**Kick-off: heavy-lift quadcopter**

Farm and hill-country supply crews need to carry small loads where vehicles can't go. We will build them an open-frame heavy-lift quadcopter, 40 a year.

**Work**
- Carry 8 kg (80 N) in their existing case: 210 × 290 × 220 mm, with four M5 holes on 180 × 270 mm in its lid. Keep the case 80 mm clear of the ground, even in a hard landing.
- Hover 16 minutes (0.27 h) with that load, on 2.9 kW or less, with a fifth of the charge left.
- Full thrust at least 1.7 times the take-off weight.
- Ready to fly, packs included: 16.7 kg. With the load it then stays under the 25 kg class limit.

**Fits**
- Supply is 44.4 V from the crews' own flight packs: 22.2 V, 22 Ah, 280 × 94 × 52 mm, 2.5 kg each.
- It travels ready built in a trailer bay 2.45 m square and 0.75 m high.
- In flight, everything stays inside a 2.6 m circle.

**Conditions**
- Open fields, dew and light rain.
- A hard landing is 2 g taken on two opposite feet, with half of each foot's load also acting sideways.
- Fleet yellow, and the pilot must be able to tell nose from tail in the air.
- The pilot must be able to stop all rotors from a distance, even if the flight computer hangs.
- Crews change packs, propellers and damaged legs in the field with hand tools.

**Cost**
Works cost at most EUR 5,000, with one set of packs.

**Shop**
We are a small airframe builder with machining, welding, sheet-metal work, composite lay-up and printing in house. Outside suppliers do casting, moulding, extrusion, forging, coating and circuit boards. Flight electronics and drives come from the trade.

---

**1. Design for 27 kg, not 25**

I add up the masses first:
- frame, hub, tray and legs: 7.4 kg
- drives and propellers: 5.6 kg
- packs: 5.0 kg
- boards, avionics and leads: 1.2 kg

That is an estimated 19.2 kg, over the budget. With 8 kg of cargo it is 27.2 kg, or 267 N, and I size everything for that. The cases are:
- hover: 67 N a rotor
- full thrust: 130 N a rotor
- hard landing: 267 × 2 / 2 = 267 N on each of two feet, with 133 N sideways

**2. Propellers between endurance and torque**

Two packs in series hold 44.4 × 22 = 977 Wh. Four fifths of that at 2.9 kW lasts 16 minutes.

For a given thrust, power falls as the diameter grows, while torque rises.
- 28 inch propellers would need about 2.9 × 34/28 = 3.5 kW, which gives 13 minutes.
- The largest four that fit the 2.6 m circle with 150 mm between discs are about 990 mm. They need 15% more torque and put the motors 55 mm further out.

I take 34 inch propellers on a 750 mm radius. Neighbouring discs clear each other by 197 mm.

**3. Direct drive**

A 100 rpm/V outrunner gives 0.095 N m/A.
- Hover needs about 2.9 N m; the rated 40 A gives 3.8 N m.
- The controller's 60 A limit gives 5.7 N m, for an estimated 130 N at 2,830 rpm.

A reducer would allow a smaller motor but adds mass, wear and four more assemblies. The lower of the motor's two 6902 bearings takes the 130 N of thrust, against a static rating of about 2.2 kN. Six slots in the bracket's seat, with holes in the angle brackets under four of them, let the motor's cooling air in.

**4. Fixed rectangular arms**

Folding roots would save trailer space that we don't need, and they add play where the moment is highest. The arms stay fixed, 2,189 mm over their end caps.

Each arm is a 45 × 22 × 1.5 mm 6061 tube, stood on edge because the largest load is vertical. At the outer root bolt, 200 mm from the centre, a landing gives 267 × 0.73 = 195 N m upwards and 133 × 0.73 = 97 N m sideways. With the bolt holes taken out, that is about 120 + 70 = 190 MPa, against 240 MPa yield. The sideways load acts 0.51 m below the arm's middle. Across the arm it also twists the tube, which brings the total to about 195 MPa; along the arm it adds 133 × 0.51 = 68 N m to the 195 instead, for about 160 MPa.

Carbon tube of the same section would save about 0.9 kg over the four arms. That doesn't recover the 2.5 kg excess, and it costs more, so the cost aim settles it. Turned sleeves inside the tube let the bolts be tightened without crushing the walls.

**5. A hub with room in the middle**

Two full-length tubes crossing at the centre would need half their height notched away, or would sit at two levels. Instead, four arms stop 75 mm short of the centre between two 2 mm plates, 440 mm across flats. Three M5 bolts hold each root. The plates carry the root moments as a couple, and the free middle takes the distribution board.

Sideways, the tube has a third of its vertical stiffness (15,900 against 49,800 mm⁴). A flat 1.5 mm lattice gusset braces each arm to the plate rim. One of its struts also carries the cables, and its openings pass the propeller's wash.

**6. Wide feet, with a second set of legs**

The centre of mass is about 0.4 m up. Under the sideways landing load, the tipping edge must be more than about 0.2 m out. Legs under the tray posts give 0.14 m and would tip; legs at 930 mm on the arms give 0.66 m.

Each outer leg is a 16 × 2.5 mm tube of 7075-T6. At its clamp, 133 N × 486 mm = 65 N m, or about 207 MPa. Landing on the edge of a foot adds 267 × 0.045 = 12 N m, which makes about 245 MPa. A leg of 6061 yields at 240 MPa and may bend there; 7075-T6 yields above 400 MPa. A 1.5 mm wall would see about 340 MPa, which leaves too little for what the powder's oven may take.

Four inner legs continue the tray posts and end 8 mm above the floor. When the arms flex, these stop the tray. The front outer legs are black and the rear ones yellow, to show the heading.

**7. Packs above, cargo below**

Packs on top of the hub would crowd the satellite antenna. They lie side by side on a slung tray, held by straps and end stops; they lift over the stops and slide out toward the nose. The case bolts to four M5 standoffs under the tray. Its seat is 320 mm up, which leaves 100 mm under the case, or about 92 mm with the inner legs down.

**8. Power that can't trip, and a separate stop**

A fuse that trips in the motor rail would drop the aircraft, so there is none; the anti-spark pack plugs isolate it. The avionics have two fused feeds and two 5 V converters. The pilot's stop command goes from the receiver straight to the four throttle lines on the distribution board, past the flight controller.

Fed through the flight controller, the receiver would lose its 5 V, and the pilot the stop, with a fault there. It therefore has its own lead from the regulator board. Each converter feeds that lead through a switch that passes at most 0.3 A and lets nothing flow back, so one short can't pull both down. The receiver needs 0.1 A.

Each arm's power pair and throttle lead run in one sleeve, tied under a gusset strut.

**9. Keeping the sensors quiet**

The compass stands on a mast above the cover, and the two main leads run together with a half twist. The flight controller rides on a steel carrier and four soft dampers. With 105 g on 1.2 N/mm, it swings at 17 Hz, below the rotors' 28 to 47 Hz.

**Making 40 a year**
- Arms, legs, posts and angle brackets: sawn stock, drilled in simple jigs. No moulds or dies to pay off.
- Plates, gussets, cover, tray, flanges and carrier: laser-cut sheet. Only tray and carrier are bent.
- Inserts, leg plugs, spigots, propeller caps and sleeves: turned.
- Feet and socket holder: printed in PA12, since moulds wouldn't pay.
- Yellow powder on arms, cover, tray, mast, rear outer legs and left inner legs; black on the other legs; most other aluminium is anodised.
- Bought: motors, controllers, balanced propellers, packs, plugs, avionics, dampers and fasteners.

**Assembly and service**
1. Fit nuts, grommets, receiver, spacers and boards to the lower plate.
2. Bond sleeves into the arms and rivet on the gussets.
3. Lay in the arms, add the upper plate, and bolt through: the outer bolts into the posts, the others into nuts.
4. Hang sockets, current sensor and radio; then fit tray and inner legs.
5. Fit flanges, outer legs, drives, controllers and cables.
6. Fit flight controller and cover, then packs, and propellers last.

With cover, carrier and its own leads off, the distribution board lifts out through a hatch. Inner legs come off with wing screws, outer legs with two screws.

**Check against the brief**
Not yet in the model below: the flight fence's margin for the fall. It holds up the release, as do the buyer's answer on mass and the sums called for below.
- 8 kg in the given case: fits. Ground clearance is 92 mm, against 80, with the inner legs on a hard floor; the tray's flex and how far the legs sink into soft ground are to be tested.
- 16 minutes at 2.9 kW: calculated with nothing to spare, and not yet shown. The rotors take 4 × 2.9 N m at 2,020 rpm = 2.45 kW, which leaves 0.45 kW for losses and avionics. The losses have to be worked out, then hover tested.
- Thrust ratio: 520/267 = 1.95 calculated, against 1.7; to be tested.
- 16.7 kg ready to fly: missed, at an estimated 19.2 kg. Under the 25 kg limit, only 5.8 kg may be carried. Carbon arms would win back just 0.9 kg, so I ask the buyer: is 5.8 kg enough, or will the crews get leave to fly above 25 kg?
- 44.4 V from the given packs: met, 2 × 22.2 V in series.
- Trailer bay: met, 2,189 mm square and 659 mm high, against 2,450 and 750 mm, with the propellers parked across the arms.
- Flight circle: met, 2.36 m against 2.6 m.
- Hard landing: arms and outer legs hold by calculation, also on the edge of a foot. There the 12 N m more brings the arm's root to 207 N m upwards and about 200 MPa, against 240, and the leg to about 245 MPa, against more than 400. The legs' 7075-T6 costs more than 6061, and what the powder's oven leaves of its strength is to be tested. Hub plates, joints, inner legs and feet are to be worked out, then tested; the printed feet hold only about 10 mm of leg against those 12 N m, and probably need deeper sockets.
- Dew and light rain: dew could bridge the 44 V tracks of bare boards, so both boards come from their supplier with a protective coating, their contacts masked. The motors are vented. The whole aircraft is to be tested.
- Fleet yellow: met. Heading: shown by the outer legs' colours; how far off the pilot can read them is to be tested.
- Independent stop: wired and supplied past the flight controller; to be tested with the pilot's transmitter. A broken stop lead stops nothing. Before each take-off, with everyone clear, the pilot must therefore see the stop halt all four idling rotors. The flight controller is set to ignore the stop's switch, so that only the stop's own wiring can halt them; the pilot disarms before letting the switch go. A hung flight controller can't be disarmed and may still send pulses, so after such a stop the switch stays on until the packs are unplugged.
- Field changes: met, with hex keys, wing screws and thread locker.
- EUR 5,000: not costed. Bought parts, one set of packs, material, outside work and hours have to be added up before release. Stock tube, laser-cut sheet and the absence of moulds serve it.
- Volume of 40: drilling jigs are the only dedicated tooling; whether the shop has the hours must come from that costing.

Risks that stay open:
- The arms' first modes, estimated at 22 to 37 Hz, lie among the rotor speeds. Motors and propellers must therefore be balanced to G 6.3. The shake that remains has to be worked out and measured; if it is too much, the balance must be finer.
- Full throttle on nearly empty packs draws about 232 A; the board bears 240 A. On an estimate that is too close: the board needs more copper, or the controllers a lower limit. 53 A still gives 1.7 times the weight.
- One M5 screw holds each inner leg's spigot, so those legs are for vertical strikes, not skids. But a hard landing flexes the arms by about 10 mm, past the 8 mm gap, and also pushes sideways; the spigots must be worked out for that.
- Losing one rotor loses the aircraft. The flight controller is therefore set to fence each flight to ground kept clear of people; where that can't be had, it may not fly. The fence's margin for the fall is still missed: it has to be worked out from the height, speed and wind allowed and the time until the rotors stop.

design.py (build123d, millimetres) builds the pieces and their assembly, and ends with product, the parts list, where each made piece names the folder of its shop programs. Its other words: bodies: what moves as one, the first standing still; joins: how the copies of a body hold; joints: a tree, each at 0 in the pose drawn; cables: drawn only; order: each copy with the way it comes from, and how far; show: about six seconds of the product at work; in_place: wound, tied or threaded where it sits; carries: the load of its use; yearly: how many are made in a year; spec: the ratings, loads, sizes and flows of such a product; drives: what moves each axis; tools: tool points with their payload; balances: it walks, flies, swims or balances. Part 1 of 3:

FILE: design.py
"""Heavy-lift quadcopter: four rectangular arms between two hub plates, with a battery tray slung below."""
import math

from build123d import *


# ---- Layout. An arm's frame has x outward along the arm; the hub's frame has x toward the nose and y to the left.
MOTOR_R, LEG_R, POST_R = 750, 930, 200
ARM_Z, TRAY_Z = 492, 330  # underside of the arms, top of the tray
ARM_ANGLES = (0, 90, 180, 270)
NOSE_ANGLE = -45
ROTORS = ("front left", "rear left", "rear right", "front right")
BLADE_ANGLES = (48, 116, 131, 135)
CLEAR = {3: 3.4, 4: 4.5, 5: 5.5, 6: 6.6}  # clearance holes, ISO 273
PITCH = {3: 0.5, 4: 0.7, 5: 0.8, 6: 1.0}

# ---- Arm
ARM_W, ARM_H, ARM_CORNER = 22, 45, 1
ARM_WALL, ARM_START = 1.5, 75
ARM_END = 1093
ROOT_BOLTS = (POST_R - 110, POST_R - 55, POST_R)
LONG_SLEEVE_D, LONG_SLEEVE_WALL, LONG_PILOT_D = 10, 2, 7.6
CROSS_SLEEVE_D, CROSS_SLEEVE_WALL, CROSS_PILOT_D = 8, 1.5, 6.6
SLEEVE_PLAY, SLEEVE_PILOT_L, SLEEVE_LEAD = 0.2, 1.2, 0.3
CAP_T = 1.5
CAP_DEPTH, RIB_SQUEEZE = 14, 0.3

# ---- Gusset
GUSSET_T = 1.5
WEB_START, WEB_END, WEB_HALF = 186, 275, 97
WEB_ROOT = 30  # radius from the spine into the web
GUSSET_END, GUSSET_TIP_HALF = 580, 16
STRUT_W, STRUT_SLOT = 22, 8
CROSSBAR_X, CROSSBAR_W = 415, 20
RIVET_XS, RIVET_D, RIVET_HOLE, RIVET_CLEAR = (255, CROSSBAR_X, 555), 4, 4.1, 4.3
STRUT_ANGLE = math.degrees(math.atan2(WEB_HALF - GUSSET_TIP_HALF, GUSSET_END - WEB_END))

# ---- Hub
HUB_FLATS, HUB_CORNER, PLATE_T, COVER_T = 440, 25, 2, 1.2
RIM_R, RIM_ANGLE = 215, 22.5  # eight spacers and standoffs, one at each corner
RIM_X, RIM_Y = RIM_R * math.cos(math.radians(RIM_ANGLE)), RIM_R * math.sin(math.radians(RIM_ANGLE))
SPACER_AF, STANDOFF_H = 8, 22
SPACER_THREAD, STANDOFF_STUD = 11, 12
RELIEF_D, RELIEF_W = 3, 1.5  # behind an M4 thread
BAY_WINDOW = ((-60, 100), (60, 100), (90, 176), (-90, 176))
DECK_WINDOW, DECK_WINDOW_X = (46, 110), 176
MAIN_HOLE_D, LEAD_HOLE_D, LEAD_HOLE_X = 76, 46, 120
FEED_HOLE_D, FEED_HOLE = 14, (178, -105)
HATCH, HATCH_CORNER, DRIVER_HOLE = 100, 8, 8  # the distribution board lifts out through the hatch
HATCH_BAY = (156, 38)  # lets fingers reach the board's four power plugs
GROMMET_LIP, GROMMET_LAP = 1.5, 2.5
ROOT_TIE_AT, TIE_SLOT = (WEB_START + 18, -50), (5.5, 2)
WASHER_T = 1  # ISO 7089 M5
ARM_TOP = ARM_Z + ARM_H
LOWER_Z, UPPER_Z = ARM_Z - PLATE_T, ARM_TOP + GUSSET_T
DECK_Z = UPPER_Z + PLATE_T
COVER_Z = DECK_Z + STANDOFF_H

# ---- Mast
MAST_AT, MAST_D, MAST_L = (38, -64), 8, 82
MAST_BASE_D, MAST_BASE_TOP, MAST_BASE_H, MAST_BASE_FLOOR = 18, 14, 10, 2
PUCK_D, PUCK_H, PUCK_NECK_D, PUCK_NECK_H = 40, 14, 16, 7
MAST_HOLE, MAST_HOLE_D = (20, -54), 10
# The compass is clocked to the nose: by a flat at each end of the mast, under set screws, and by a pin from the base into the cover
MAST_FLAT, MAST_FLAT_LS, MAST_LEAD, PUCK_SOCKET = 3.3, (7, 11), 0.4, 10  # from the axis; lengths below and above
BASE_SCREW_Z, PUCK_SCREW_Z, SET_SCREW_L = 5, 3.5, 5
MAST_PIN_X, MAST_PIN_D, MAST_PIN_L, MAST_PIN_HOLE = -6, 2, 8, 2.1
MAST_FOOT_D, PEG_D, PEG_L, PEG_HOLE, PEG_LEAD = 16, 8, 4, 8.4, 0.4
PILLAR_D, PILLAR_PILOT, TAPPING_PILOT = 10, 10, 2.3  # pilots for 2.9 tapping screws
MAST_Z = COVER_Z + COVER_T + MAST_BASE_FLOOR
PUCK_Z = MAST_Z + MAST_L - PUCK_SOCKET

# ---- Motor bracket: a flat seat on two cheeks of stock angle 40 x 20 x 2
BRACKET_L, BRACKET_T, BRACKET_CORNER = 120, 4, 6
CHEEK_H, CHEEK_W, CHEEK_T, CHEEK_PLAY = 40, 20, 2, 0.3  # the play takes the arm's powder; the cross bolts draw it shut
CROSS_PITCH, CROSS_Z = 30, 14
CROSS_XS = (-CROSS_PITCH, 0, CROSS_PITCH)
CHEEK_Y = (ARM_W + CHEEK_PLAY) / 2 + CHEEK_T
CHEEK_VENT_D, CHEEK_VENT_Y = 12, 22  # under the seat's vents, from the arm's middle
PILOT_SEAT = 32.3  # takes the motor's pilot

# ---- Motor, 36 slots and 42 poles
MOTOR_D, MOTOR_H, BELL_Z, BELL_WALL = 124, 47, 9, 2
BELL_CROWN, BELL_SHOULDER, BELL_SEAM = 1, 6, 37
MOTOR_PCD, MOTOR_PILOT, MOTOR_TAP = 60, 32, 11
VENTS, VENT_R, VENT_D = 12, 49, 14  # the air inlets in its base
SLOTS, POLES, STATOR_D, STATOR_BORE, STACK_Z, STACK_H = 36, 42, 113, 78, 15, 15
YOKE_T, TOOTH_W, SHOE_T, AIR_GAP = 3.5, 3.4, 1.5, 0.5
SHAFT_D, BEARING_D, BEARING_W, BEARING_ZS = 15, 28, 7, (5, 30)  # two 6902
FLANGE_D, FLANGE_Z = 32, 55
MOTOR_Z = ARM_TOP + BRACKET_T

# ---- Propeller, 34 x 11.5 inch
PROP_PILOT, PROP_PCD, PROP_HUB_D, PROP_HUB_H = 10, 23, 40, 12
PROP_CAP_D, PROP_CAP_T = 35, 3
# radius, leading edge, chord, blade angle, thickness, rise
BLADE = ((12, 15, 30, 0, 10, 0), (35, 16, 36, 7, 10, 0), (60, 18, 48, 14, 9, 0), (85, 20, 68, 19, 8, -1), (120, 22, 82, 19, 8, -1),
         (170, 23, 82, 16, 7, 0), (230, 22, 73, 13, 6, 2), (300, 18, 60, 10, 4, 4), (365, 13, 46, 8, 3, 6), (405, 7, 33, 7, 2, 7), (432, -2, 13, 6, 1, 8))

# ---- Speed controller
ESC_X, ESC_Z, ESC_L, ESC_H, ESC_T, ESC_BASE = 542, 19, 76, 50, 26, 2.5
ESC_EARS = ((-43, 13), (43, -13))
RIVET_NUT_D, RIVET_NUT_FLANGE = 5, 0.8
ESC_Y = -ARM_W / 2 - RIVET_NUT_FLANGE
PLUG_L, POWER_PLUG_Y, POWER_POLES = 26, -16, (5.5, -5.5)
PHASE_PLUG_Y, PHASE_POLES = -11, (6, 0, -6)
SIGNAL_PLUG_AT, PLUG_GRIP = (-6.5, -6), 0.06
ARM_TIE_XS, STRUT_TIE_XS, TIE_W, TIE_T = (598, 652), (315, 385), 4.8, 1
LOOM_W, LOOM_H, LOOM_WALL, LOOM_BEND = 14.5, 6, 0.5, 15  # the sleeve round an arm's three leads
LOOM_XS = (172, 222, 300, 412)  # its start, two bends and end
LOOM_Z, ROOT_TIE_SPAN = ARM_TOP - LOOM_H / 2, LOOM_W + TIE_T

# ---- Legs and feet
LEG_D, LEG_L = 16, 525
LEG_WALL, INNER_WALL, LEG_HOLE, PLUG_PLAY = 2.5, 1.5, 16.5, 0.25
PLUG_FLANGE, PLUG_LENGTH, PLUG_THREAD, PLUG_PIN = 2, 32, 17, 27
PIN_D, FOOT_PIN, FOOT_PIN_L, FOOT_DRAIN = 3, 6, 24, 5
LEG_PIN_L = 14  # the plug's pin is driven below the leg's skin at both ends, so that it passes flange and arm
FLANGE_L, FLANGE_W, FLANGE_END_W, FLANGE_T, FLANGE_BOLT = 100, 25, 20, 6, 40
CLAMP_BORE, CLAMP_SLIT, CLAMP_SCREW_X, CLAMP_JAW = 16.3, 4.5, 12.5, 17  # the flange is a slit collar on the coated leg
FOOT_L, FOOT_W, FOOT_T, FOOT_CORNER, FOOT_BOSS_D, FOOT_BOSS_H = 90, 80, 6, 16, 23, 15
PAD_D, PAD_H, PAD_PITCH = 20, 4, (66, 56)
LEG_TOP = ARM_TOP - ARM_WALL
LEG_SEAT = LEG_TOP - PLUG_FLANGE - LEG_L

# ---- Posts, tray and inner legs
POST_D = 28
POST_WALL, INSERT_FLANGE, INSERT_LENGTH, INSERT_THREAD, INSERT_PIN = 1.5, 3, 26, 12, 21
INSERT_POCKET = (19, 9)  # lightens the inner end
POST_L = LOWER_Z - TRAY_Z - 2 * INSERT_FLANGE
TRAY_HALF, TRAY_T, TRAY_BEND, TRAY_CORNER, LIP_L, LIP_H = 156, 2, 2, 14, 260, 20
CARGO_PITCH, CARGO_NUT_D, CARGO_NUT_L = (180, 270), 7.1, 10  # four M5 standoffs near the posts; cargo seats on them, clear of the straps
TRAY_HOLE_D, TRAY_HOLE_PITCH = 32, 80
TRAY_WINDOW, TRAY_WINDOW_PITCH = (50, 56), 82
INNER_L, TIP_H = 311, 5
SPIGOT_FLANGE, SPIGOT_LENGTH, SPIGOT_FLOOR, SPIGOT_BORE, SPIGOT_BOLT = 4, 36, 10, 9, 28
TRAY_UNDER = TRAY_Z - TRAY_T

# ---- Packs
PACK_L, PACK_W, PACK_H, PACK_CORNER, PACK_CAP, PACK_Y = 280, 94, 52, 10, 10, 75
PACK_LEAD_YS = (28, 15)
MAT_L, MAT_W, MAT_T = 240, 76, 2
PACK_STOP_L, PACK_STOP_LEG, PACK_STOP_T, PACK_STOP_HOLES = 40, 20, 2, ((8, -12), (8, 12))  # stock angle 20 x 20 x 2 at both ends of each pack
PACK_STOP_X = PACK_L / 2 + 1
STRAP_X, STRAP_W, STRAP_T = 40, 25, 1.5
PACK_Z = TRAY_Z + MAT_T + PACK_H / 2
MONITOR_AT, MONITOR_SIZE, BALANCE_L = (138, 13), (30, 70, 30), 24

# ---- Under the lower plate
MAIN_Y, MAIN_Z, MAIN_D = 13, LOWER_Z - 13, 8  # run of the two 6 AWG leads
SOCKET_X, SOCKET_POLE, SOCKET_SIZE = 150, 8.5, (34, 16)
SOCKET_SCREW, SOCKET_FLANGE, SOCKET_POST_D = 22.5, 5, 8
PACK_PLUG_L = 28
HOLDER_L, HOLDER_W, HOLDER_H, HOLDER_WALL, HOLDER_FLOOR, HOLDER_EAR = 64, 54, 34, 2.5, 4, 34
LINK_W, LINK_T, LINK_Z, LINK_HOLE = 14, 2, 14, 8.3  # joins the packs in series
SENSOR_X, SENSOR_SIZE, SENSOR_EARS, SENSOR_WINDOW = 99, (16, 26, 26), ((-12, -9), (12, 9)), 16
EAR_T = 4
TERMINAL_D, TERMINAL_H, TERMINAL_THREAD = 14, 16, 12
LUG_L, LUG_T, LUG_BARREL_D, LUG_BARREL_L, BOOT_WALL = 32, 2.5, 10, 18, 1.5
RADIO_AT, RADIO_SIZE = (-120, 50), (53, 28, 11)
ARMING_AT, ARMING_D = (-202, 0), 12
JACK_AT, JACK_D, JACK_H, JACK_THREAD = (-200, 52), 6.35, 10, 11  # two SMA jacks, 1/4-36
ANTENNA_STEM, ANTENNA_L, ANTENNA_TILT, ANTENNA_TURN = 22, 85, 60, 125  # the two point aft, outward and down, square to each other

# ---- Boards and avionics
BOARD_SPACER_D, BOARD_SPACER_H = 7, 6
BOARD_Z = ARM_Z + BOARD_SPACER_H
PDB_SIDE, PDB_CORNER, PDB_T, PDB_MOUNT_R, BOARD_HOLE = 94, 5, 2, 55, 3.2
TERMINAL_HOLE, ARM_PIN_HOLE, SOLDER_PLAY = 8.2, 3.8, 0.2
ARM_SOCKET_X, ARM_SOCKET_SIZE, ARM_PIN_X = 50, (17, 22, 11), 37  # an XT90 socket in the middle of each edge: its mouth, body and pins
PDB_SIGNAL, PDB_FEED, PDB_CONTROL, PDB_STOP = (39, 21), (39, -22), (-24, 0), (-39, 21)  # the first is repeated four times round the board, the second twice
SIGNAL_SOCKET_H, SUPPLY_SOCKET_H = 5, 10  # JST GH and Micro-Fit, both latching
REG_X, REG_SIZE, REG_T, REG_PITCH = 150, (60, 90), 1.6, (50, 76)
REG_INPUTS, REG_OUTPUTS = ((24.5, -6), (24.5, 7)), ((-24, -13), (-24, 0), (-24, 13))
REG_RECEIVER = (-16, 7)  # the receiver's own 5 V
DAMPER_D, DAMPER_H, DAMPER_WALL, DAMPER_HOLE, DAMPER_PITCH = 13, 10, 0.7, 6, (124, 66)
CARRIER_FLOOR, CARRIER_LEG, CARRIER_T, CARRIER_BEND, CARRIER_RELIEF = (66, 80), 14, 1.2, 1.2, 3  # its floor hangs in the hatch, level with the deck
TAPE_T, TAPE_SIZE = 1, (44, 22)
FC_SIZE, FC_PLUG_YS, FC_PLUG_Z = (85, 44, 11.5), (-15, -5, 5, 15), 6
RECEIVER_AT, RECEIVER_SIZE = (-168, 0), (46, 27, 14)  # lies across the hub, on the lower plate
FC_Z = DECK_Z + CARRIER_T + TAPE_T

UP = (Align.CENTER, Align.CENTER, Align.MIN)
DOWN = (Align.CENTER, Align.CENTER, Align.MAX)


def polar(r, angle):
    return r * math.cos(math.radians(angle)), r * math.sin(math.radians(angle))


def corners(pitch):
    return [(sx * pitch[0] / 2, sy * pitch[1] / 2) for sx in (-1, 1) for sy in (-1, 1)]


def shifted(points, x, y):
    return [(px + x, py + y) for px, py in points]


def strut_y(x):
    """Centre line of the gusset's strut on the controller's side."""
    return -WEB_HALF + (x - WEB_END) * math.tan(math.radians(STRUT_ANGLE)) + STRUT_W / 2 / math.cos(math.radians(STRUT_ANGLE))


def turned_by(point, angle):
    """A point turned about the origin: from an arm's frame into the hub's, or on to the next side of a board."""
    return polar(math.hypot(*point), angle + math.degrees(math.atan2(point[1], point[0])))


# Places in the hub's frame
DIAGONALS = [a - NOSE_ANGLE for a in ARM_ANGLES]
RIM_POINTS = [polar(RIM_R, a + side * RIM_ANGLE) for a in DIAGONALS for side in (-1, 1)]
ROOT_POINTS = [polar(r, a) for a in DIAGONALS for r in ROOT_BOLTS]
PDB_POINTS = [polar(PDB_MOUNT_R, a) for a in DIAGONALS]
BOARD_POINTS = PDB_POINTS + shifted(corners(REG_PITCH), REG_X, 0)
GEAR_POINTS = [*shifted(SENSOR_EARS, SENSOR_X, MAIN_Y), (SOCKET_X, -HOLDER_EAR), (SOCKET_X, HOLDER_EAR)]
DAMPER_POINTS = corners(DAMPER_PITCH)
JACK_POINTS = [(JACK_AT[0], side * JACK_AT[1]) for side in (-1, 1)]
PILLAR_POINTS = [p for p in corners((2 * MAST_AT[0], 2 * MAST_AT[1])) if p != MAST_AT]  # the mast's foot is the fourth
DRIVER_POINTS = [p for p in BOARD_POINTS[4:] if p[0] < REG_X]  # over the regulator board's inner screws
PDB_MAIN_POINTS = [(0, -MAIN_Y), (0, MAIN_Y)]  # plus, minus
ARM_PIN_POINTS = [[turned_by((ARM_PIN_X, -y), a) for y in POWER_POLES] for a in ARM_ANGLES]  # plus, minus
PACK_STOP_PLACES = [(a, y) for a in (0, 180) for y in (-PACK_Y, PACK_Y)]
PACK_STOP_POINTS = [turned_by(p, a) for a, y in PACK_STOP_PLACES for p in shifted(PACK_STOP_HOLES, PACK_STOP_X, y)]

# Places in an arm's frame
LOOM_WAY = [(x, ROOT_TIE_AT[1]) for x in LOOM_XS[:2]] + [(x, strut_y(x)) for x in LOOM_XS[2:]]


# ======================================================================== Frame
def make_arm():
    with BuildPart() as arm:
        with BuildSketch(Plane.YZ.offset(ARM_START)):
            with Locations((0, ARM_H / 2)):
                RectangleRounded(ARM_W, ARM_H, ARM_CORNER)
                Rectangle(ARM_W - 2 * ARM_WALL, ARM_H - 2 * ARM_WALL, mode=Mode.SUBTRACT)
        extrude(amount=ARM_END - ARM_START)
        for at, along, d in arm_holes():
            with Locations(Plane(origin=at, z_dir=along)):
                Cylinder(d / 2, 2 * ARM_WALL, align=UP, mode=Mode.SUBTRACT)
    return arm.part


def arm_holes():
    """Mouth, direction and diameter of each hole through one wall. A sleeve goes in by the large hole and stands on the far wall, its pilot in the small one."""
    top = lambda x, d: ((x, 0, ARM_H), (0, 0, -1), d)
    bottom = lambda x, d: ((x, 0, 0), (0, 0, 1), d)
    side = lambda x, z, d, way: ((x, -way * ARM_W / 2, z), (0, way, 0), d)
    flange_bolts = (LEG_R - FLANGE_BOLT, LEG_R + FLANGE_BOLT)
    return [*(top(x, LONG_SLEEVE_D + SLEEVE_PLAY) for x in ROOT_BOLTS + flange_bolts),
            *(top(x, RIVET_HOLE) for x in RIVET_XS), top(LEG_R, CLEAR[6]),
            *(bottom(x, LONG_PILOT_D + SLEEVE_PLAY) for x in ROOT_BOLTS + flange_bolts), bottom(LEG_R, LEG_HOLE),
            *(side(MOTOR_R + x, CROSS_Z, CROSS_SLEEVE_D + SLEEVE_PLAY, 1) for x in CROSS_XS),
            *(side(ESC_X + x, ESC_Z + z, RIVET_NUT_D, 1) for x, z in ESC_EARS),
            *(side(MOTOR_R + x, CROSS_Z, CROSS_PILOT_D + SLEEVE_PLAY, -1) for x in CROSS_XS)]


def tube(d, wall, length, cross_holes=(), cross_d=PIN_D):
    with BuildPart() as piece:
        with BuildSketch():
            Circle(d / 2)
            Circle(d / 2 - wall, mode=Mode.SUBTRACT)
        extrude(amount=length)
        for z in cross_holes:
            with BuildSketch(Plane.XZ):
                with Locations((0, z)):
                    Circle(cross_d / 2)
            extrude(amount=d, both=True, mode=Mode.SUBTRACT)
    return piece.part


def crush_sleeve(d, wall, pilot_d, length):
    """Its shoulder lies at z = 0, and the pilot, with its lead-in, below it."""
    r, bore, pilot = d / 2, d / 2 - wall, pilot_d / 2
    with BuildPart() as sleeve:
        with BuildSketch(Plane.XZ):
            Polygon((bore, -SLEEVE_PILOT_L), (pilot - SLEEVE_LEAD, -SLEEVE_PILOT_L), (pilot, SLEEVE_LEAD - SLEEVE_PILOT_L), (pilot, 0), (r, 0), (r, length), (bore, length), align=None)
        revolve(axis=Axis.Z)
    return sleeve.part


def make_long_sleeve():
    return crush_sleeve(LONG_SLEEVE_D, LONG_SLEEVE_WALL, LONG_PILOT_D, ARM_H - ARM_WALL)


def make_cross_sleeve():
    return crush_sleeve(CROSS_SLEEVE_D, CROSS_SLEEVE_WALL, CROSS_PILOT_D, ARM_W - ARM_WALL)


def make_gusset():
    lean = math.cos(math.radians(STRUT_ANGLE))
    spine, inside = ARM_W / 2, lambda x: -strut_y(x) - STRUT_W / 2 / lean
    near, far = CROSSBAR_X - CROSSBAR_W / 2, CROSSBAR_X + CROSSBAR_W / 2
    with BuildPart() as gusset:
        with BuildSketch() as plan:
            Polygon((ARM_START, 0), (GUSSET_END, 0), (GUSSET_END, GUSSET_TIP_HALF), (WEB_END, WEB_HALF), (WEB_START, WEB_HALF - 6),
                    (WEB_START, GUSSET_TIP_HALF), (ARM_START, GUSSET_TIP_HALF), align=None)
            Polygon((WEB_END, spine), (near, spine), (near, inside(near)), (WEB_END, inside(WEB_END)), align=None, mode=Mode.SUBTRACT)
            Polygon((far, spine), (far + 60, spine), (far + 60, inside(far + 60)), (far, inside(far)), align=None, mode=Mode.SUBTRACT)
            root = plan.vertices().sort_by_distance((WEB_START, GUSSET_TIP_HALF))[0]
            fillet([v for v in plan.vertices() if v.Y > 1 and v != root], 3)
            fillet(plan.vertices().sort_by_distance(root.center())[0], WEB_ROOT)
            for start, end in ((WEB_END + 10, near - 4), (far + 4, far + 80)):
                SlotCenterPoint(((start + end) / 2, -strut_y((start + end) / 2)), (end, -strut_y(end)), STRUT_SLOT, mode=Mode.SUBTRACT)
            with Locations((RIM_X, RIM_Y)):
                Circle(CLEAR[4] / 2, mode=Mode.SUBTRACT)
            with Locations((ROOT_TIE_AT[0], 46)):  # lightening hole under the upper plate, which the root tie passes
                SlotOverall(46, 20, rotation=90, mode=Mode.SUBTRACT)
            mirror(about=Plane.XZ)
            with Locations([(x, 0) for x in ROOT_BOLTS]):
                Circle(CLEAR[5] / 2, mode=Mode.SUBTRACT)
            with Locations([(x, 0) for x in RIVET_XS]):
                Circle(RIVET_CLEAR / 2, mode=Mode.SUBTRACT)
        extrude(amount=GUSSET_T)
    return gusset.part


def octagon(holes, windows=False):
    """The outline that cover and hub plates share; holes: (diameter, places)."""
    with BuildSketch() as plan:
        RegularPolygon(HUB_FLATS / 2, 8, major_radius=False, rotation=RIM_ANGLE)
        fillet(plan.vertices(), HUB_CORNER)
        if windows:
            with BuildSketch(mode=Mode.PRIVATE) as window:
                Polygon(*BAY_WINDOW, align=None)
                fillet(window.vertices(), 12)
            with PolarLocations(0, 2):
                add(window.sketch, mode=Mode.SUBTRACT)
        for d, places in [(CLEAR[4], RIM_POINTS), *holes]:
            with Locations(places):
                Circle(d / 2, mode=Mode.SUBTRACT)
    return plan.sketch


def make_lower_plate():
    holes = [(CLEAR[5], ROOT_POINTS), (CLINCH[3][0], BOARD_POINTS + GEAR_POINTS), (MAIN_HOLE_D, [(0, 0)]), (LEAD_HOLE_D, [(-LEAD_HOLE_X, 0)]),
             (FEED_HOLE_D, [FEED_HOLE]), (JACK_D + 0.25, JACK_POINTS), (ARMING_D + 0.3, [ARMING_AT])]
    with BuildPart() as plate:
        extrude(octagon(holes, windows=True), PLATE_T)
    return plate.part


def make_upper_plate():
    holes = [(CLEAR[5], ROOT_POINTS), (CLEAR[3], PILLAR_POINTS), (DAMPER_HOLE, DAMPER_POINTS), (LEAD_HOLE_D, [(-LEAD_HOLE_X, 0), (LEAD_HOLE_X, 0)]),
             (PEG_HOLE, [MAST_AT]), (DRIVER_HOLE, DRIVER_POINTS)]
    with BuildPart() as plate:
        extrude(octagon(holes, windows=True), PLATE_T)
        with BuildSketch() as openings:
            Rectangle(HATCH, HATCH)
            Rectangle(*HATCH_BAY)
            Rectangle(*HATCH_BAY, rotation=90)
            fillet(openings.vertices(), HATCH_CORNER)
            with GridLocations(2 * DECK_WINDOW_X, 0, 2, 1):
                RectangleRounded(*DECK_WINDOW, 12)
            with PolarLocations(0, 4, -NOSE_ANGLE), Locations(ROOT_TIE_AT), GridLocations(0, ROOT_TIE_SPAN, 1, 2):
                RectangleRounded(*TIE_SLOT, 0.3)
        extrude(amount=PLATE_T, mode=Mode.SUBTRACT)
    return plate.part


def make_cover():
    with BuildPart() as cover:
        extrude(octagon([(CLEAR[4], [MAST_AT]), (MAST_PIN_HOLE, shifted([MAST_AT], MAST_PIN_X, 0)), (MAST_HOLE_D, [MAST_HOLE])]), COVER_T)
    return cover.part


def tapped(d, depth):
    """A blind tapped hole down from z = 0: thread at its major diameter, the tap drill three pitches deeper, and the drill's point."""
    core, bottom = (d - PITCH[d]) / 2, depth + 3 * PITCH[d]
    with BuildPart() as hole:
        with BuildSketch(Plane.XZ):
            Polygon((0, 0), (d / 2, 0), (d / 2, -depth), (core, -depth), (core, -bottom), (0, -bottom - core * math.tan(math.radians(31))), align=None)
        revolve(axis=Axis.Z)
    return hole.part


def stud(length):
    """An M4 stud up from z = 0, with its relief and chamfer."""
    with BuildPart() as piece:
        with BuildSketch(Plane.XZ):
            Polygon((0, 0), (RELIEF_D / 2, 0), (RELIEF_D / 2, RELIEF_W), (2, RELIEF_W), (2, length - 0.5), (1.5, length), (0, length), align=None)
        revolve(axis=Axis.Z)
    return piece.part


def make_hub_spacer():
    hole = tapped(4, SPACER_THREAD)
    with BuildPart() as spacer:
        with BuildSketch():
            RegularPolygon(SPACER_AF / 2, 6, major_radius=False)
        extrude(amount=ARM_H)
        with Locations(Pos(0, 0, ARM_H), Rot(180, 0, 0)):
            add(hole, mode=Mode.SUBTRACT)
    return spacer.part


def make_cover_standoff():
    hole, thread = tapped(4, SPACER_THREAD), stud(STANDOFF_STUD)
    with BuildPart() as standoff:
        with BuildSketch():
            RegularPolygon(SPACER_AF / 2, 6, major_radius=False)
        extrude(amount=STANDOFF_H)
        with Locations(Rot(180, 0, 0)):
            add(thread)
        with Locations((0, 0, STANDOFF_H)):
            add(hole, mode=Mode.SUBTRACT)
    return standoff.part


def drilled(d, depth):
    """A blind hole down from z = 0, with the drill's point."""
    with BuildPart() as hole:
        with BuildSketch(Plane.XZ):
            Polygon((0, 0), (d / 2, 0), (d / 2, -depth), (0, -depth - d / 2 * math.tan(math.radians(31))), align=None)
        revolve(axis=Axis.Z)
    return hole.part


def make_mast():
    hole, (below, above) = tapped(4, SPACER_THREAD), MAST_FLAT_LS
    with BuildPart() as mast:
        Cylinder(MAST_D / 2, MAST_L, align=UP)
        chamfer(mast.edges().filter_by(GeomType.CIRCLE), MAST_LEAD)
        with Locations(Rot(180, 0, 0)):
            add(hole, mode=Mode.SUBTRACT)
        for z, length in ((0, below), (MAST_L - above, above)):
            with Locations((MAST_FLAT, 0, z)):
                Box(MAST_D, MAST_D, length, align=(Align.MIN, Align.CENTER, Align.MIN), mode=Mode.SUBTRACT)
    return mast.part


def make_mast_base():
    pin_hole, r = drilled(MAST_PIN_D, MAST_PIN_L / 2), MAST_BASE_D / 2
    with BuildPart() as base:
        Cylinder(r, MAST_BASE_H, align=UP)
        chamfer(base.edges().sort_by(Axis.Z)[-1], r - MAST_BASE_TOP / 2)
        with Locations((0, 0, MAST_BASE_H)):
            CounterBoreHole(CLEAR[4] / 2, (MAST_D + SLEEVE_PLAY) / 2, MAST_BASE_H - MAST_BASE_FLOOR)
        with BuildSketch(Plane.YZ):  # M3 for the set screw
            with Locations((0, BASE_SCREW_Z)):
                Circle(1.5)
        extrude(amount=r, mode=Mode.SUBTRACT)
        with Locations(Pos(MAST_PIN_X, 0, 0) * Rot(180, 0, 0)):
            add(pin_hole, mode=Mode.SUBTRACT)
    return base.part


def make_mast_foot():
    """Screwed up against the cover by the mast's screw. Its peg stands in the upper plate, so that a knock on the mast doesn't bend the cover."""
    bore, peg, r, pin_hole = CLEAR[4] / 2, PEG_D / 2, MAST_FOOT_D / 2, drilled(MAST_PIN_HOLE, MAST_PIN_L / 2)
    with BuildPart() as foot:
        with BuildSketch(Plane.XZ):
            Polygon((bore, -PEG_L), (peg - PEG_LEAD, -PEG_L), (peg, PEG_LEAD - PEG_L), (peg, 0), (r, 0), (r, STANDOFF_H), (bore, STANDOFF_H), align=None)
        revolve(axis=Axis.Z)
        with Locations((MAST_PIN_X, 0, STANDOFF_H)):
            add(pin_hole, mode=Mode.SUBTRACT)
    return foot.part


def make_cover_pillar():
    """Keeps the middle of the cover off the flight controller."""
    pilot, r = TAPPING_PILOT / 2, PILLAR_D / 2
    with BuildPart() as pillar:
        with BuildSketch(Plane.XZ):
            Polygon((pilot, 0), (r, 0), (r, STANDOFF_H), (0, STANDOFF_H), (0, PILLAR_PILOT + pilot * math.tan(math.radians(31))), (pilot, PILLAR_PILOT), align=None)
        revolve(axis=Axis.Z)
    return pillar.part


def make_motor_bracket():
    """Each vent spans two of the motor's air inlets, so that those over the arm draw through their neighbours."""
    pitch = 360 / VENTS
    with BuildPart() as bracket:
        with BuildSketch():
            RectangleRounded(BRACKET_L, BRACKET_L, BRACKET_CORNER)
            Circle(PILOT_SEAT / 2, mode=Mode.SUBTRACT)
            with PolarLocations(MOTOR_PCD / 2, 4, 45):
                Circle(CLEAR[5] / 2, mode=Mode.SUBTRACT)
            with BuildLine(mode=Mode.PRIVATE):
                arc = CenterArc((0, 0), VENT_R, pitch / 2, pitch)
            with PolarLocations(0, VENTS // 2):
                SlotArc(arc, VENT_D, mode=Mode.SUBTRACT)
        extrude(amount=BRACKET_T)
    return bracket.part


def cheek_holes():
    """Mouth, direction and diameter: three for the cross bolts, two for the motor's screws, which hold cheek, seat and motor together, and two for its air."""
    upright = [(*polar(MOTOR_PCD / 2, 45), CLEAR[5]), (math.sqrt(VENT_R ** 2 - CHEEK_VENT_Y ** 2), CHEEK_VENT_Y, CHEEK_VENT_D)]
    return [*(((at, 0, ARM_H - CROSS_Z), (0, 1, 0), CLEAR[4]) for at in CROSS_XS),
            *(((side * x, y - CHEEK_Y + CHEEK_T, 0), (0, 0, 1), d) for x, y, d in upright for side in (-1, 1))]


def make_bracket_cheek():
    """The angle's heel lies on the x axis, and its short leg, which bears the seat, on z = 0."""
    with BuildPart() as cheek:
        with BuildSketch(Plane.YZ):
            Rectangle(CHEEK_W, CHEEK_T, align=Align.MIN)
            Rectangle(CHEEK_T, CHEEK_H, align=Align.MIN)
        extrude(amount=BRACKET_L / 2, both=True)
        for at, along, d in cheek_holes():
            with Locations(Plane(origin=at, z_dir=along)):
                Cylinder(d / 2, CHEEK_T, align=UP, mode=Mode.SUBTRACT)
    return cheek.part


def make_propeller_cap():
    with BuildPart() as cap:
        Cylinder(PROP_CAP_D / 2, PROP_CAP_T, align=UP)
        chamfer(cap.edges().sort_by(Axis.Z)[-1], 0.8)
        Hole(PROP_PILOT / 2 + 0.05)
        with PolarLocations(PROP_PCD / 2, 4, 45):
            Hole(CLEAR[4] / 2)
    return cap.part


# ======================================================================== Legs, posts and tray
def make_outer_leg():
    return tube(LEG_D, LEG_WALL, LEG_L, (FOOT_PIN, LEG_L - PLUG_PIN + PLUG_FLANGE))


def make_inner_leg():
    return tube(LEG_D, INNER_WALL, INNER_L, (INNER_L - SPIGOT_BOLT + SPIGOT_FLANGE,), CLEAR[3])


def make_post():
    return tube(POST_D, POST_WALL, POST_L, (INSERT_PIN - INSERT_FLANGE, POST_L - INSERT_PIN + INSERT_FLANGE))


def tube_end(d, wall, flange, length, cross_z, cross_d):
    """A turned end for a tube: its face at z = 0, the shank below with a lead-in and a cross hole."""
    shank = (d - 2 * wall - PLUG_PLAY) / 2
    with BuildPart() as end:
        with BuildSketch(Plane.XZ):
            Polygon((0, 0), (0, -length), (shank - 0.6, -length), (shank, 0.6 - length), (shank, -flange), (d / 2, -flange), (d / 2, 0), align=None)
        revolve(axis=Axis.Z)
        with BuildSketch(Plane.XZ):
            with Locations((0, -cross_z)):
                Circle(cross_d / 2)
        extrude(amount=d, both=True, mode=Mode.SUBTRACT)
    return end.part


def make_leg_plug():
    blank, hole = tube_end(LEG_D, LEG_WALL, PLUG_FLANGE, PLUG_LENGTH, PLUG_PIN, PIN_D), tapped(6, PLUG_THREAD)
    with BuildPart() as plug:
        add(blank)
        add(hole, mode=Mode.SUBTRACT)
    return plug.part


def make_post_insert():
    blank, hole = tube_end(POST_D, POST_WALL, INSERT_FLANGE, INSERT_LENGTH, INSERT_PIN, PIN_D), tapped(5, INSERT_THREAD)
    with BuildPart() as insert:
        add(blank)
        add(hole, mode=Mode.SUBTRACT)
        with Locations((0, 0, -INSERT_LENGTH)):
            Cylinder(INSERT_POCKET[0] / 2, INSERT_POCKET[1], align=UP, mode=Mode.SUBTRACT)
    return insert.part


def make_leg_spigot():
    blank = tube_end(LEG_D, INNER_WALL, SPIGOT_FLANGE, SPIGOT_LENGTH, SPIGOT_BOLT, CLEAR[3])
    with BuildPart() as spigot:
        add(blank)
        with Locations(Pos(0, 0, -SPIGOT_LENGTH) * Rot(180, 0, 0)):
            CounterBoreHole(CLEAR[5] / 2, SPIGOT_BORE / 2, SPIGOT_LENGTH - SPIGOT_FLOOR)
    return spigot.part


def leg_flange_plan():
    """The slit runs out from the bore and turns to the edge, which frees a jaw between the two bolts."""
    end = FLANGE_L / 2 - FLANGE_END_W / 2
    with BuildSketch() as plan:
        SlotCenterToCenter(2 * end, FLANGE_END_W)
        RectangleRounded(2 * (CLAMP_JAW + 2 * CLAMP_SLIT), FLANGE_W, 2)
        Circle(CLAMP_BORE / 2, mode=Mode.SUBTRACT)
        with Locations((-FLANGE_BOLT, 0), (FLANGE_BOLT, 0)):
            Circle(CLINCH[5][0] / 2, mode=Mode.SUBTRACT)
        half, outer = CLAMP_SLIT / 2, CLAMP_JAW + CLAMP_SLIT
        with BuildSketch(mode=Mode.PRIVATE) as slit:
            Polygon((0, half), (0, -half), (CLAMP_JAW, -half), (CLAMP_JAW, -FLANGE_W), (outer, -FLANGE_W), (outer, half), align=None)
            fillet(slit.vertices().sort_by_distance((outer, half))[0], CLAMP_SLIT)
        add(slit.sketch, mode=Mode.SUBTRACT)
    return plan.sketch


def make_leg_flange():
    with BuildPart() as flange:
        extrude(leg_flange_plan(), FLANGE_T)
        for d, side in ((CLEAR[3], 1), (3, -1)):  # the clamp screw passes the jaw and is tapped into the body
            with BuildSketch(Plane.XZ):
                with Locations((CLAMP_SCREW_X, FLANGE_T / 2)):
                    Circle(d / 2)
            extrude(amount=side * FLANGE_W, mode=Mode.SUBTRACT)
    return flange.part


def make_foot():
    with BuildPart() as foot:
        with BuildSketch():
            RectangleRounded(FOOT_L, FOOT_W, FOOT_CORNER)
        extrude(amount=FOOT_T)
        fillet(foot.edges().group_by(Axis.Z)[-1], 2.5)
        with Locations((0, 0, FOOT_T)):
            Cone(FOOT_BOSS_D / 2 + 4, FOOT_BOSS_D / 2, FOOT_BOSS_H - FOOT_T, align=UP)
        with Locations((0, 0, LEG_SEAT - PAD_H)):
            Cylinder(LEG_HOLE / 2, FOOT_BOSS_H, align=UP, mode=Mode.SUBTRACT)
        chamfer(foot.edges().group_by(Axis.Z)[-1].sort_by(SortBy.RADIUS)[0], 0.6)
        Hole(FOOT_DRAIN / 2)
        with BuildSketch(Plane.XZ):  # the pin that keys it to the leg
            with Locations((0, LEG_SEAT - PAD_H + FOOT_PIN)):
                Circle(PIN_D / 2)
        extrude(amount=FOOT_BOSS_D, both=True, mode=Mode.SUBTRACT)
    return foot.part


def make_tray():
    outer = TRAY_BEND + TRAY_T
    with BuildPart() as tray:
        with BuildSketch():
            RectangleRounded(2 * TRAY_HALF, 2 * TRAY_HALF, TRAY_CORNER)
            with Locations([polar(POST_R, a) for a in DIAGONALS]):
                Circle(CLEAR[5] / 2, mode=Mode.SUBTRACT)
            with Locations(corners(CARGO_PITCH)):
                Circle(CARGO_NUT_D / 2, mode=Mode.SUBTRACT)
            with Locations(PACK_STOP_POINTS):
                Circle(CLINCH[3][0] / 2, mode=Mode.SUBTRACT)
            with GridLocations(TRAY_HOLE_PITCH, 0, 3, 1):
                Circle(TRAY_HOLE_D / 2, mode=Mode.SUBTRACT)
            with Locations(corners((2 * STRAP_X, 2 * PACK_Y))), GridLocations(0, PACK_W + STRAP_T, 1, 2):
                RectangleRounded(STRAP_W + 1, 3, 0.7, mode=Mode.SUBTRACT)
            with Locations((0, -PACK_Y), (0, PACK_Y)), GridLocations(TRAY_WINDOW_PITCH, 0, 3, 1):
                RectangleRounded(*TRAY_WINDOW, 8, mode=Mode.SUBTRACT)
        extrude(amount=-TRAY_T)
        for angle in ARM_ANGLES:
            with BuildSketch(Plane.XZ.rotated((0, 0, angle))):
                with Locations((TRAY_HALF, -outer)):
                    Circle(outer)
                    Circle(TRAY_BEND, mode=Mode.SUBTRACT)
                    Rectangle(outer, outer, align=Align.MIN, mode=Mode.INTERSECT)
                with Locations((TRAY_HALF + TRAY_BEND, -LIP_H)):
                    Rectangle(TRAY_T, LIP_H - outer, align=Align.MIN)
            extrude(amount=LIP_L / 2, both=True)
    return tray.part


def make_pack_stop():
    """The angle's heel lies on the y axis, its upright toward the pack."""
    with BuildPart() as stop:
        with BuildSketch(Plane.XZ):
            Rectangle(PACK_STOP_LEG, PACK_STOP_T, align=Align.MIN)
            Rectangle(PACK_STOP_T, PACK_STOP_LEG, align=Align.MIN)
        extrude(amount=PACK_STOP_L / 2, both=True)
        with Locations(PACK_STOP_HOLES):
            Hole(CLEAR[3] / 2)
    return stop.part


def make_pack_mat():
    with BuildPart() as mat:
        with BuildSketch():
            RectangleRounded(MAT_L, MAT_W, 8)
            with GridLocations(TRAY_WINDOW_PITCH, 0, 3, 1):
                RectangleRounded(*TRAY_WINDOW, 8, mode=Mode.SUBTRACT)
        extrude(amount=MAT_T)
    return mat.part


def make_foam_tape():
    with BuildPart() as tape:
        with BuildSketch():
            RectangleRounded(*TAPE_SIZE, 2)
        extrude(amount=TAPE_T)
    return tape.part


# ======================================================================== Inside the hub
def make_socket_holder():
    """A box round the sockets' live posts, shut by the lower plate. The main leads leave by two slots at the back, with a wall between them."""
    length, width, depth, slot = HOLDER_L - 2 * HOLDER_WALL, HOLDER_W - 2 * HOLDER_WALL, HOLDER_H - HOLDER_FLOOR, MAIN_D + 0.6
    with BuildPart() as holder:
        with BuildSketch():
            RectangleRounded(HOLDER_L, HOLDER_W, 4)
        extrude(amount=-HOLDER_H)
        chamfer(holder.edges().group_by(Axis.Z)[0], 1.5)
        with BuildSketch():
            SlotCenterToCenter(2 * HOLDER_EAR, 14, rotation=90)
        extrude(amount=-EAR_T)
        with BuildSketch():
            RectangleRounded(length, width, 1.5)
            Rectangle(length / 2, HOLDER_WALL, align=(Align.MAX, Align.CENTER), mode=Mode.SUBTRACT)
        extrude(amount=-depth, mode=Mode.SUBTRACT)
        with BuildSketch(Plane.YZ.offset(-length / 2)):
            with Locations((-MAIN_Y, 0), (MAIN_Y, 0)):
                SlotCenterToCenter(2 * (LOWER_Z - MAIN_Z), slot, rotation=90)
        extrude(amount=-HOLDER_WALL, mode=Mode.SUBTRACT)
        with BuildSketch():
            with Locations((0, -MAIN_Y), (0, MAIN_Y)):
                RectangleRounded(SOCKET_SIZE[0] + 0.6, SOCKET_SIZE[1] + 0.6, 2)
                with GridLocations(2 * SOCKET_SCREW, 0, 2, 1):
                    Circle(CLEAR[3] / 2)
            with Locations((0, -HOLDER_EAR), (0, HOLDER_EAR)):
                Circle(CLEAR[3] / 2)
        extrude(amount=-HOLDER_H, mode=Mode.SUBTRACT)
    return holder.part


def make_series_link():
    with BuildPart() as link:
        with BuildSketch():
            SlotCenterToCenter(2 * MAIN_Y, LINK_W, rotation=90)
            with Locations((0, -MAIN_Y), (0, MAIN_Y)):
                Circle(LINK_HOLE / 2, mode=Mode.SUBTRACT)
        extrude(amount=LINK_T)
    return link.part


def make_board_spacer():
    return tube(BOARD_SPACER_D, (BOARD_SPACER_D - CLEAR[3]) / 2, BOARD_SPACER_H)


def make_distribution_board():
    with BuildPart() as board:
        with BuildSketch() as plan:
            Rectangle(PDB_SIDE, PDB_SIDE)
            chamfer(plan.vertices(), PDB_CORNER)
            with Locations(PDB_POINTS):
                Circle(BOARD_HOLE / 2, mode=Mode.SUBTRACT)
            with Locations(PDB_MAIN_POINTS):
                Circle(TERMINAL_HOLE / 2, mode=Mode.SUBTRACT)
            with Locations([p for pair in ARM_PIN_POINTS for p in pair]):
                Circle(ARM_PIN_HOLE / 2, mode=Mode.SUBTRACT)
        extrude(amount=PDB_T)
    return board.part


def make_regulator_board():
    with BuildPart() as board:
        with BuildSketch():
            Rectangle(*REG_SIZE)
            with Locations(corners(REG_PITCH)):
                Circle(BOARD_HOLE / 2, mode=Mode.SUBTRACT)
        extrude(amount=REG_T)
    return board.part


def make_controller_carrier():
    """A floor with four cranked legs, which stand on the dampers. Steel, for the mass that the dampers need."""
    t, r, (length, width) = CARRIER_T, CARRIER_BEND, CARRIER_FLOOR
    web, tip = length / 2 + r, (DAMPER_PITCH[0] + CARRIER_LEG) / 2
    with BuildPart() as carrier:
        with BuildSketch(Plane.XZ.offset(width / 2)) as section:
            Polygon((0, 0), (web + t, 0), (web + t, DAMPER_H), (tip, DAMPER_H), (tip, DAMPER_H + t), (web, DAMPER_H + t), (web, t), (0, t), align=None)
            for corner, radius in (((web + t, 0), r + t), ((web, t), r), ((web + t, DAMPER_H), r), ((web, DAMPER_H + t), r + t)):
                fillet(section.vertices().sort_by_distance(corner)[0], radius)
            mirror(about=Plane.YZ)
        extrude(amount=-width)
        with BuildSketch():  # between the legs, and back past the bends as their relief
            with GridLocations(2 * tip, 0, 2, 1):
                RectangleRounded(2 * (tip - length / 2 + CARRIER_RELIEF), width - 2 * CARRIER_LEG, 2)
            with Locations(DAMPER_POINTS):
                Circle(DAMPER_HOLE / 2)
        extrude(amount=DAMPER_H + t, mode=Mode.SUBTRACT)
    return carrier.part


# ======================================================================== Bought: motor and propeller
def turned(*profile):
    with BuildPart() as piece:
        with BuildSketch(Plane.XZ):
            Polygon(*profile, align=None)
        revolve(axis=Axis.Z)
    return piece.part


def ring(bore, d, z, height):
    return turned((bore / 2, z), (d / 2, z), (d / 2, z + height), (bore / 2, z + height))


def make_motor_base():
    low, high = BEARING_ZS
    seat, carrier, rim = BEARING_D / 2, STATOR_BORE / 2, MOTOR_D / 2 - 3
    blank = turned((seat, -2), (MOTOR_PILOT / 2 - 0.5, -2), (MOTOR_PILOT / 2, -1.5), (MOTOR_PILOT / 2, 0), (rim, 0), (rim, BELL_Z - 2), (rim - 1.5, BELL_Z - 2), (rim - 1.5, 2.5),
                   (carrier + 1, 2.5), (carrier + 1, STACK_Z), (carrier, STACK_Z), (carrier, STACK_Z + STACK_H), (carrier - 1.5, STACK_Z + STACK_H),
                   (carrier - 1.5, 3), (seat + 2.5, 3), (seat + 2.5, high + BEARING_W), (seat, high + BEARING_W), (seat, high), (seat - 1.5, high),
                   (seat - 1.5, low + BEARING_W), (seat, low + BEARING_W))
    with BuildPart() as base:
        add(blank)
        with PolarLocations(MOTOR_PCD / 2, 4, 45):
            Cylinder(5.5, MOTOR_TAP + 2, align=UP)
            Cylinder(2.5, MOTOR_TAP, align=UP, mode=Mode.SUBTRACT)
        with PolarLocations(VENT_R, VENTS, 180 / VENTS):
            Cylinder(VENT_D / 2, 3, align=UP, mode=Mode.SUBTRACT)
        with Locations((-BRACKET_L / 2, ESC_Y + PHASE_PLUG_Y, 0)):  # outlet of the three leads
            Box(16, 20, BELL_Z - 1, align=(Align.MIN, Align.CENTER, Align.MIN))
    return base.part


def make_motor_stator():
    yoke, shoe = STATOR_BORE / 2 + YOKE_T, STATOR_D / 2 - SHOE_T
    with BuildPart() as stator:
        with BuildSketch(Plane.XY.offset(STACK_Z)):
            Circle(STATOR_D / 2)
            Circle(shoe, mode=Mode.SUBTRACT)
            with PolarLocations(shoe, SLOTS, 180 / SLOTS):
                Rectangle(6, 2, mode=Mode.SUBTRACT)
            with PolarLocations((yoke + shoe) / 2, SLOTS):
                Rectangle(shoe - yoke + 1, TOOTH_W)
            Circle(yoke)
            Circle(STATOR_BORE / 2, mode=Mode.SUBTRACT)
        extrude(amount=STACK_H)
    return stator.part


def make_motor_winding():
    inner, outer, turn = STATOR_BORE / 2 + YOKE_T + 0.5, STATOR_D / 2 - SHOE_T - 0.5, 1.9
    links = ring(2 * inner + 2, 2 * inner + 8, STACK_Z - turn - 1.5, 2)
    with BuildPart() as winding:
        add(links)
        with Locations((0, 0, STACK_Z + STACK_H / 2)), PolarLocations((inner + outer) / 2, SLOTS):
            Box(outer - inner, TOOTH_W + 2 * turn, STACK_H + 2 * turn)
            Box(outer - inner, TOOTH_W, STACK_H, mode=Mode.SUBTRACT)
    return winding.part


def make_motor_magnets():
    bore, d = STATOR_D + 2 * AIR_GAP, MOTOR_D - 2 * BELL_WALL
    blank = ring(bore, d, STACK_Z, STACK_H + 1)
    with BuildPart() as magnets:
        add(blank)
        with Locations((0, 0, STACK_Z)), PolarLocations((bore + d) / 4, POLES):
            Box(6, 1.6, STACK_H, align=UP, mode=Mode.SUBTRACT)
    return magnets.part


def make_motor_bell():
    r, hub, bore, rim = MOTOR_D / 2, FLANGE_D / 2, MOTOR_D / 2 - BELL_WALL, MOTOR_H - BELL_CROWN
    with BuildPart() as bell:
        with BuildSketch(Plane.XZ) as section:
            Polygon((bore, BELL_Z), (r, BELL_Z), (r, rim), (hub + 8, MOTOR_H), (hub, MOTOR_H), (hub, MOTOR_H - 6), (hub + 6, MOTOR_H - 6), (hub + 10, MOTOR_H - 2.5),
                    (bore, rim - BELL_WALL), align=None)
            for corner, radius in (((r, rim), BELL_SHOULDER), ((bore, rim - BELL_WALL), BELL_SHOULDER - BELL_WALL)):
                fillet(section.vertices().sort_by_distance(corner)[0], radius)
            with Locations((r, BELL_SEAM)):  # the seam between flux ring and cap
                Rectangle(0.8, 0.8, rotation=45, mode=Mode.SUBTRACT)
        revolve(axis=Axis.Z)
        with BuildSketch(Plane.XY.offset(MOTOR_H)):
            with PolarLocations(40, 12):
                SlotOverall(20, 6)
        extrude(amount=-8, mode=Mode.SUBTRACT)
    return bell.part


def make_motor_shaft():
    low, top, r = BEARING_ZS[0], BEARING_ZS[1] + BEARING_W, SHAFT_D / 2
    pilot = FLANGE_Z + PROP_HUB_H + PROP_CAP_T - 0.5
    blank = turned((3, low), (r, low), (r, top), (r + 2, top), (r + 2, MOTOR_H - 6), (FLANGE_D / 2, MOTOR_H - 6), (FLANGE_D / 2, FLANGE_Z),
                   (PROP_PILOT / 2, FLANGE_Z), (PROP_PILOT / 2, pilot - 0.5), (PROP_PILOT / 2 - 0.5, pilot), (0, pilot), (0, top), (3, top))
    with BuildPart() as shaft:
        add(blank)
        with Locations((0, 0, FLANGE_Z)), PolarLocations(PROP_PCD / 2, 4, 45):
            Cylinder(2, 12, align=DOWN, mode=Mode.SUBTRACT)
    return shaft.part


def make_motor_retainer():
    low = BEARING_ZS[0]
    return turned((0, low - 4), (5, low - 4), (5, low - 2), (9.5, low - 2), (9.5, low), (3, low), (3, low + 10), (0, low + 10))


def make_inner_ring():  # 6902
    return ring(SHAFT_D, 19.2, 0, BEARING_W)


def make_outer_ring():  # 6902 with its balls and shields
    return ring(19.4, BEARING_D, 0, BEARING_W)

def aerofoil(r, lead, chord, angle, thickness, rise, hand):
    """A cambered blade section at the radius r; hand 1 leads toward +y, for an anticlockwise rotor."""
    def point(u, side):
        half = 5 * thickness * (0.2969 * math.sqrt(u) - 0.126 * u - 0.3516 * u ** 2 + 0.2843 * u ** 3 - 0.1015 * u ** 4) + 0.15 * u
        y, z = lead - u * chord, side * half + chord * 0.12 * u * (1 - u) * min(angle / 15, 1)
        c, s = polar(1, angle)
        return r, hand * (y * c - z * s), PROP_HUB_H / 2 + rise + y * s + z * c
    stations = (1, 0.8, 0.55, 0.3, 0.12, 0.03)
    points = [*(point(u, 1) for u in stations), point(0, 0), *(point(u, -1) for u in reversed(stations))]
    return Face(Wire([Edge.make_spline(points, parameters=[0, 2, 4.5, 7, 8.8, 9.8, 10.4, 11, 12, 13.8, 16.3, 18.8, 20.8]), Edge.make_line(points[-1], points[0])]))


def make_propeller(hand):
    sections = [aerofoil(*row, hand) for row in BLADE]
    with BuildPart() as propeller:
        blade = loft(sections)
        add(blade, rotation=(0, 0, 180))
        Cylinder(PROP_HUB_D / 2, PROP_HUB_H, align=UP)
        with BuildSketch():
            Circle(PROP_PILOT / 2 + 0.025)
            with PolarLocations(PROP_PCD / 2, 4, 45):
                Circle(CLEAR[4] / 2)
        extrude(amount=PROP_HUB_H, mode=Mode.SUBTRACT)
    return propeller.part


# ======================================================================== Bought: electrics
def make_speed_controller():
    """Its back lies on y = 0, its fins toward -y."""
    with BuildPart() as esc:
        with BuildSketch(Plane.XZ):
            RectangleRounded(ESC_L, ESC_H, 10)
        extrude(amount=ESC_T)
        chamfer(esc.edges().group_by(Axis.Y)[0], 2)
        with BuildSketch(Plane.XZ.offset(ESC_T)):
            with GridLocations(7.5, 0, 8, 1):
                Rectangle(4, ESC_H)
        extrude(amount=-6, mode=Mode.SUBTRACT)
        with BuildSketch(Plane.XZ):
            with Locations(ESC_EARS):
                SlotOverall(15, 9)
                Circle(CLEAR[3] / 2, mode=Mode.SUBTRACT)
        extrude(amount=ESC_BASE)
        with Locations((-ESC_L / 2, POWER_PLUG_Y, 0)):
            Box(16, 7, 18, mode=Mode.SUBTRACT)
        with Locations((-ESC_L / 2, *SIGNAL_PLUG_AT)):
            Box(8, 3, 6, mode=Mode.SUBTRACT)
        with Locations((ESC_L / 2, PHASE_PLUG_Y, 0)):
            Box(16, 15, 6, mode=Mode.SUBTRACT)
    return esc.part


def plug(length, size, nose, nose_length):
    """A keyed plug: its grip along +x from the mating face, its nose toward -x."""
    with BuildPart() as piece:
        with BuildSketch(Plane.YZ) as grip:
            Rectangle(*size)
            chamfer(grip.vertices().group_by(Axis.Y)[-1], min(size) / 4)
        extrude(amount=length)
        Box(nose_length, nose[0] + PLUG_GRIP, nose[1] + PLUG_GRIP, align=(Align.MAX, Align.CENTER, Align.CENTER))
    return piece.part


def make_pack():
    with BuildPart() as pack:
        with BuildSketch(Plane.YZ):
            RectangleRounded(PACK_W, PACK_H, PACK_CORNER)
        extrude(amount=PACK_L / 2 - PACK_CAP, both=True)
        fillet(pack.edges().group_by(Axis.X)[0] + pack.edges().group_by(Axis.X)[-1], 3)
    return pack.part


def make_pack_end():
    """The moulded guard over the cells' tabs."""
    with BuildPart() as end:
        with BuildSketch(Plane.YZ):
            RectangleRounded(PACK_W - 14, PACK_H - 12, 14)
        extrude(amount=PACK_CAP)
        fillet(end.edges().group_by(Axis.X)[-1], 4)
    return end.part


def make_strap():
    top, under = PACK_H / 2, TRAY_UNDER - PACK_Z
    with BuildPart() as strap:
        with BuildSketch(Plane.YZ):
            for grow, mode in ((STRAP_T, Mode.ADD), (0, Mode.SUBTRACT)):
                with BuildSketch(mode=Mode.PRIVATE) as outline:
                    Polygon(*[(y * (PACK_W / 2 + grow), z) for y, z in ((-1, under - grow), (1, under - grow), (1, top + grow), (-1, top + grow))], align=None)
                    fillet(outline.vertices().group_by(Axis.Y)[-1], PACK_CORNER + grow)
                add(outline.sketch, mode=mode)
        extrude(amount=STRAP_W / 2, both=True)
        with Locations((0, 0, top + STRAP_T)):  # cam buckle
            Box(STRAP_W + 6, 36, 7, align=UP)
    return strap.part


def make_pack_socket():
    """Two-pole panel socket: its mouth at z = 0, its flange on the holder's floor, and two solder posts above."""
    with BuildPart() as socket:
        with BuildSketch():
            RectangleRounded(*SOCKET_SIZE, 2)
        extrude(amount=LINK_Z - 2)
        with BuildSketch(Plane.XY.offset(HOLDER_FLOOR)):
            RectangleRounded(2 * SOCKET_SCREW + 9, SOCKET_SIZE[1] + 4, 4)
            with GridLocations(2 * SOCKET_SCREW, 0, 2, 1):
                Circle(1.5, mode=Mode.SUBTRACT)
        extrude(amount=SOCKET_FLANGE)
        with GridLocations(2 * SOCKET_POLE, 0, 2, 1):
            Cylinder(SOCKET_POST_D / 2 + 1, LINK_Z, align=UP)
            Cylinder(SOCKET_POST_D / 2, MAIN_Z - LOWER_Z + HOLDER_H + MAIN_D / 2, align=UP)
        Box(SOCKET_SIZE[0] - 4, SOCKET_SIZE[1] - 4, 10, align=UP, mode=Mode.SUBTRACT)
    return socket.part


def make_current_sensor():
    """It hangs under z = 0 by its flange; the plus lead, lug and all, passes through its window."""
    with BuildPart() as sensor:
        with BuildSketch():
            RectangleRounded(2 * SENSOR_EARS[1][0] + 8, SENSOR_SIZE[1], 3)
            with Locations(SENSOR_EARS):
                Circle(CLEAR[3] / 2, mode=Mode.SUBTRACT)
        extrude(amount=-EAR_T)
        with BuildSketch():
            RectangleRounded(*SENSOR_SIZE[:2], 3)
        extrude(amount=-SENSOR_SIZE[2])
        with Locations((0, 0, MAIN_Z - LOWER_Z)):
            Cylinder(SENSOR_WINDOW / 2, SENSOR_SIZE[0], rotation=(0, 90, 0), mode=Mode.SUBTRACT)
    return sensor.part


def make_main_terminal():
    """Soldered into the board from below; its contact face lies at z = 0."""
    r, spigot, top = TERMINAL_D / 2, (TERMINAL_HOLE - SOLDER_PLAY) / 2, TERMINAL_H + PDB_T + 1
    return turned((3, 0), (r, 0), (r, TERMINAL_H), (spigot, TERMINAL_H), (spigot, top - 0.5), (spigot - 0.5, top), (0, top), (0, TERMINAL_THREAD), (3, TERMINAL_THREAD))


def make_main_lug():
    with BuildPart() as lug:
        with BuildSketch():
            Circle(TERMINAL_D / 2 - 0.5)
            Rectangle(LUG_L - LUG_BARREL_L + 1, LUG_BARREL_D, align=(Align.MIN, Align.CENTER))
            Circle(CLEAR[6] / 2, mode=Mode.SUBTRACT)
        extrude(amount=-LUG_T)
        with BuildSketch(Plane.YZ.offset(LUG_L)):
            with Locations((0, -LUG_BARREL_D / 2 - 0.1)):
                Circle(LUG_BARREL_D / 2)
        extrude(amount=-LUG_BARREL_L)
    return lug.part


def make_terminal_boot():
    """Pushed up over lug, screw and terminal, which it grips."""
    floor = -LUG_BARREL_D - 0.5
    with BuildPart() as boot:
        for grow, mode in ((BOOT_WALL, Mode.ADD), (0, Mode.SUBTRACT)):
            with Locations((0, 0, floor - grow)):
                Cylinder(TERMINAL_D / 2 - RIB_SQUEEZE / 2 + grow, TERMINAL_H - 1 - floor + grow, align=UP, mode=mode)
            with Locations((0, 0, floor - grow)):
                Box(LUG_L + 3, LUG_BARREL_D + 0.4 + 2 * grow, grow - floor + 2 if grow else TERMINAL_H - floor, align=(Align.MIN, Align.CENTER, Align.MIN), mode=mode)
    return boot.part
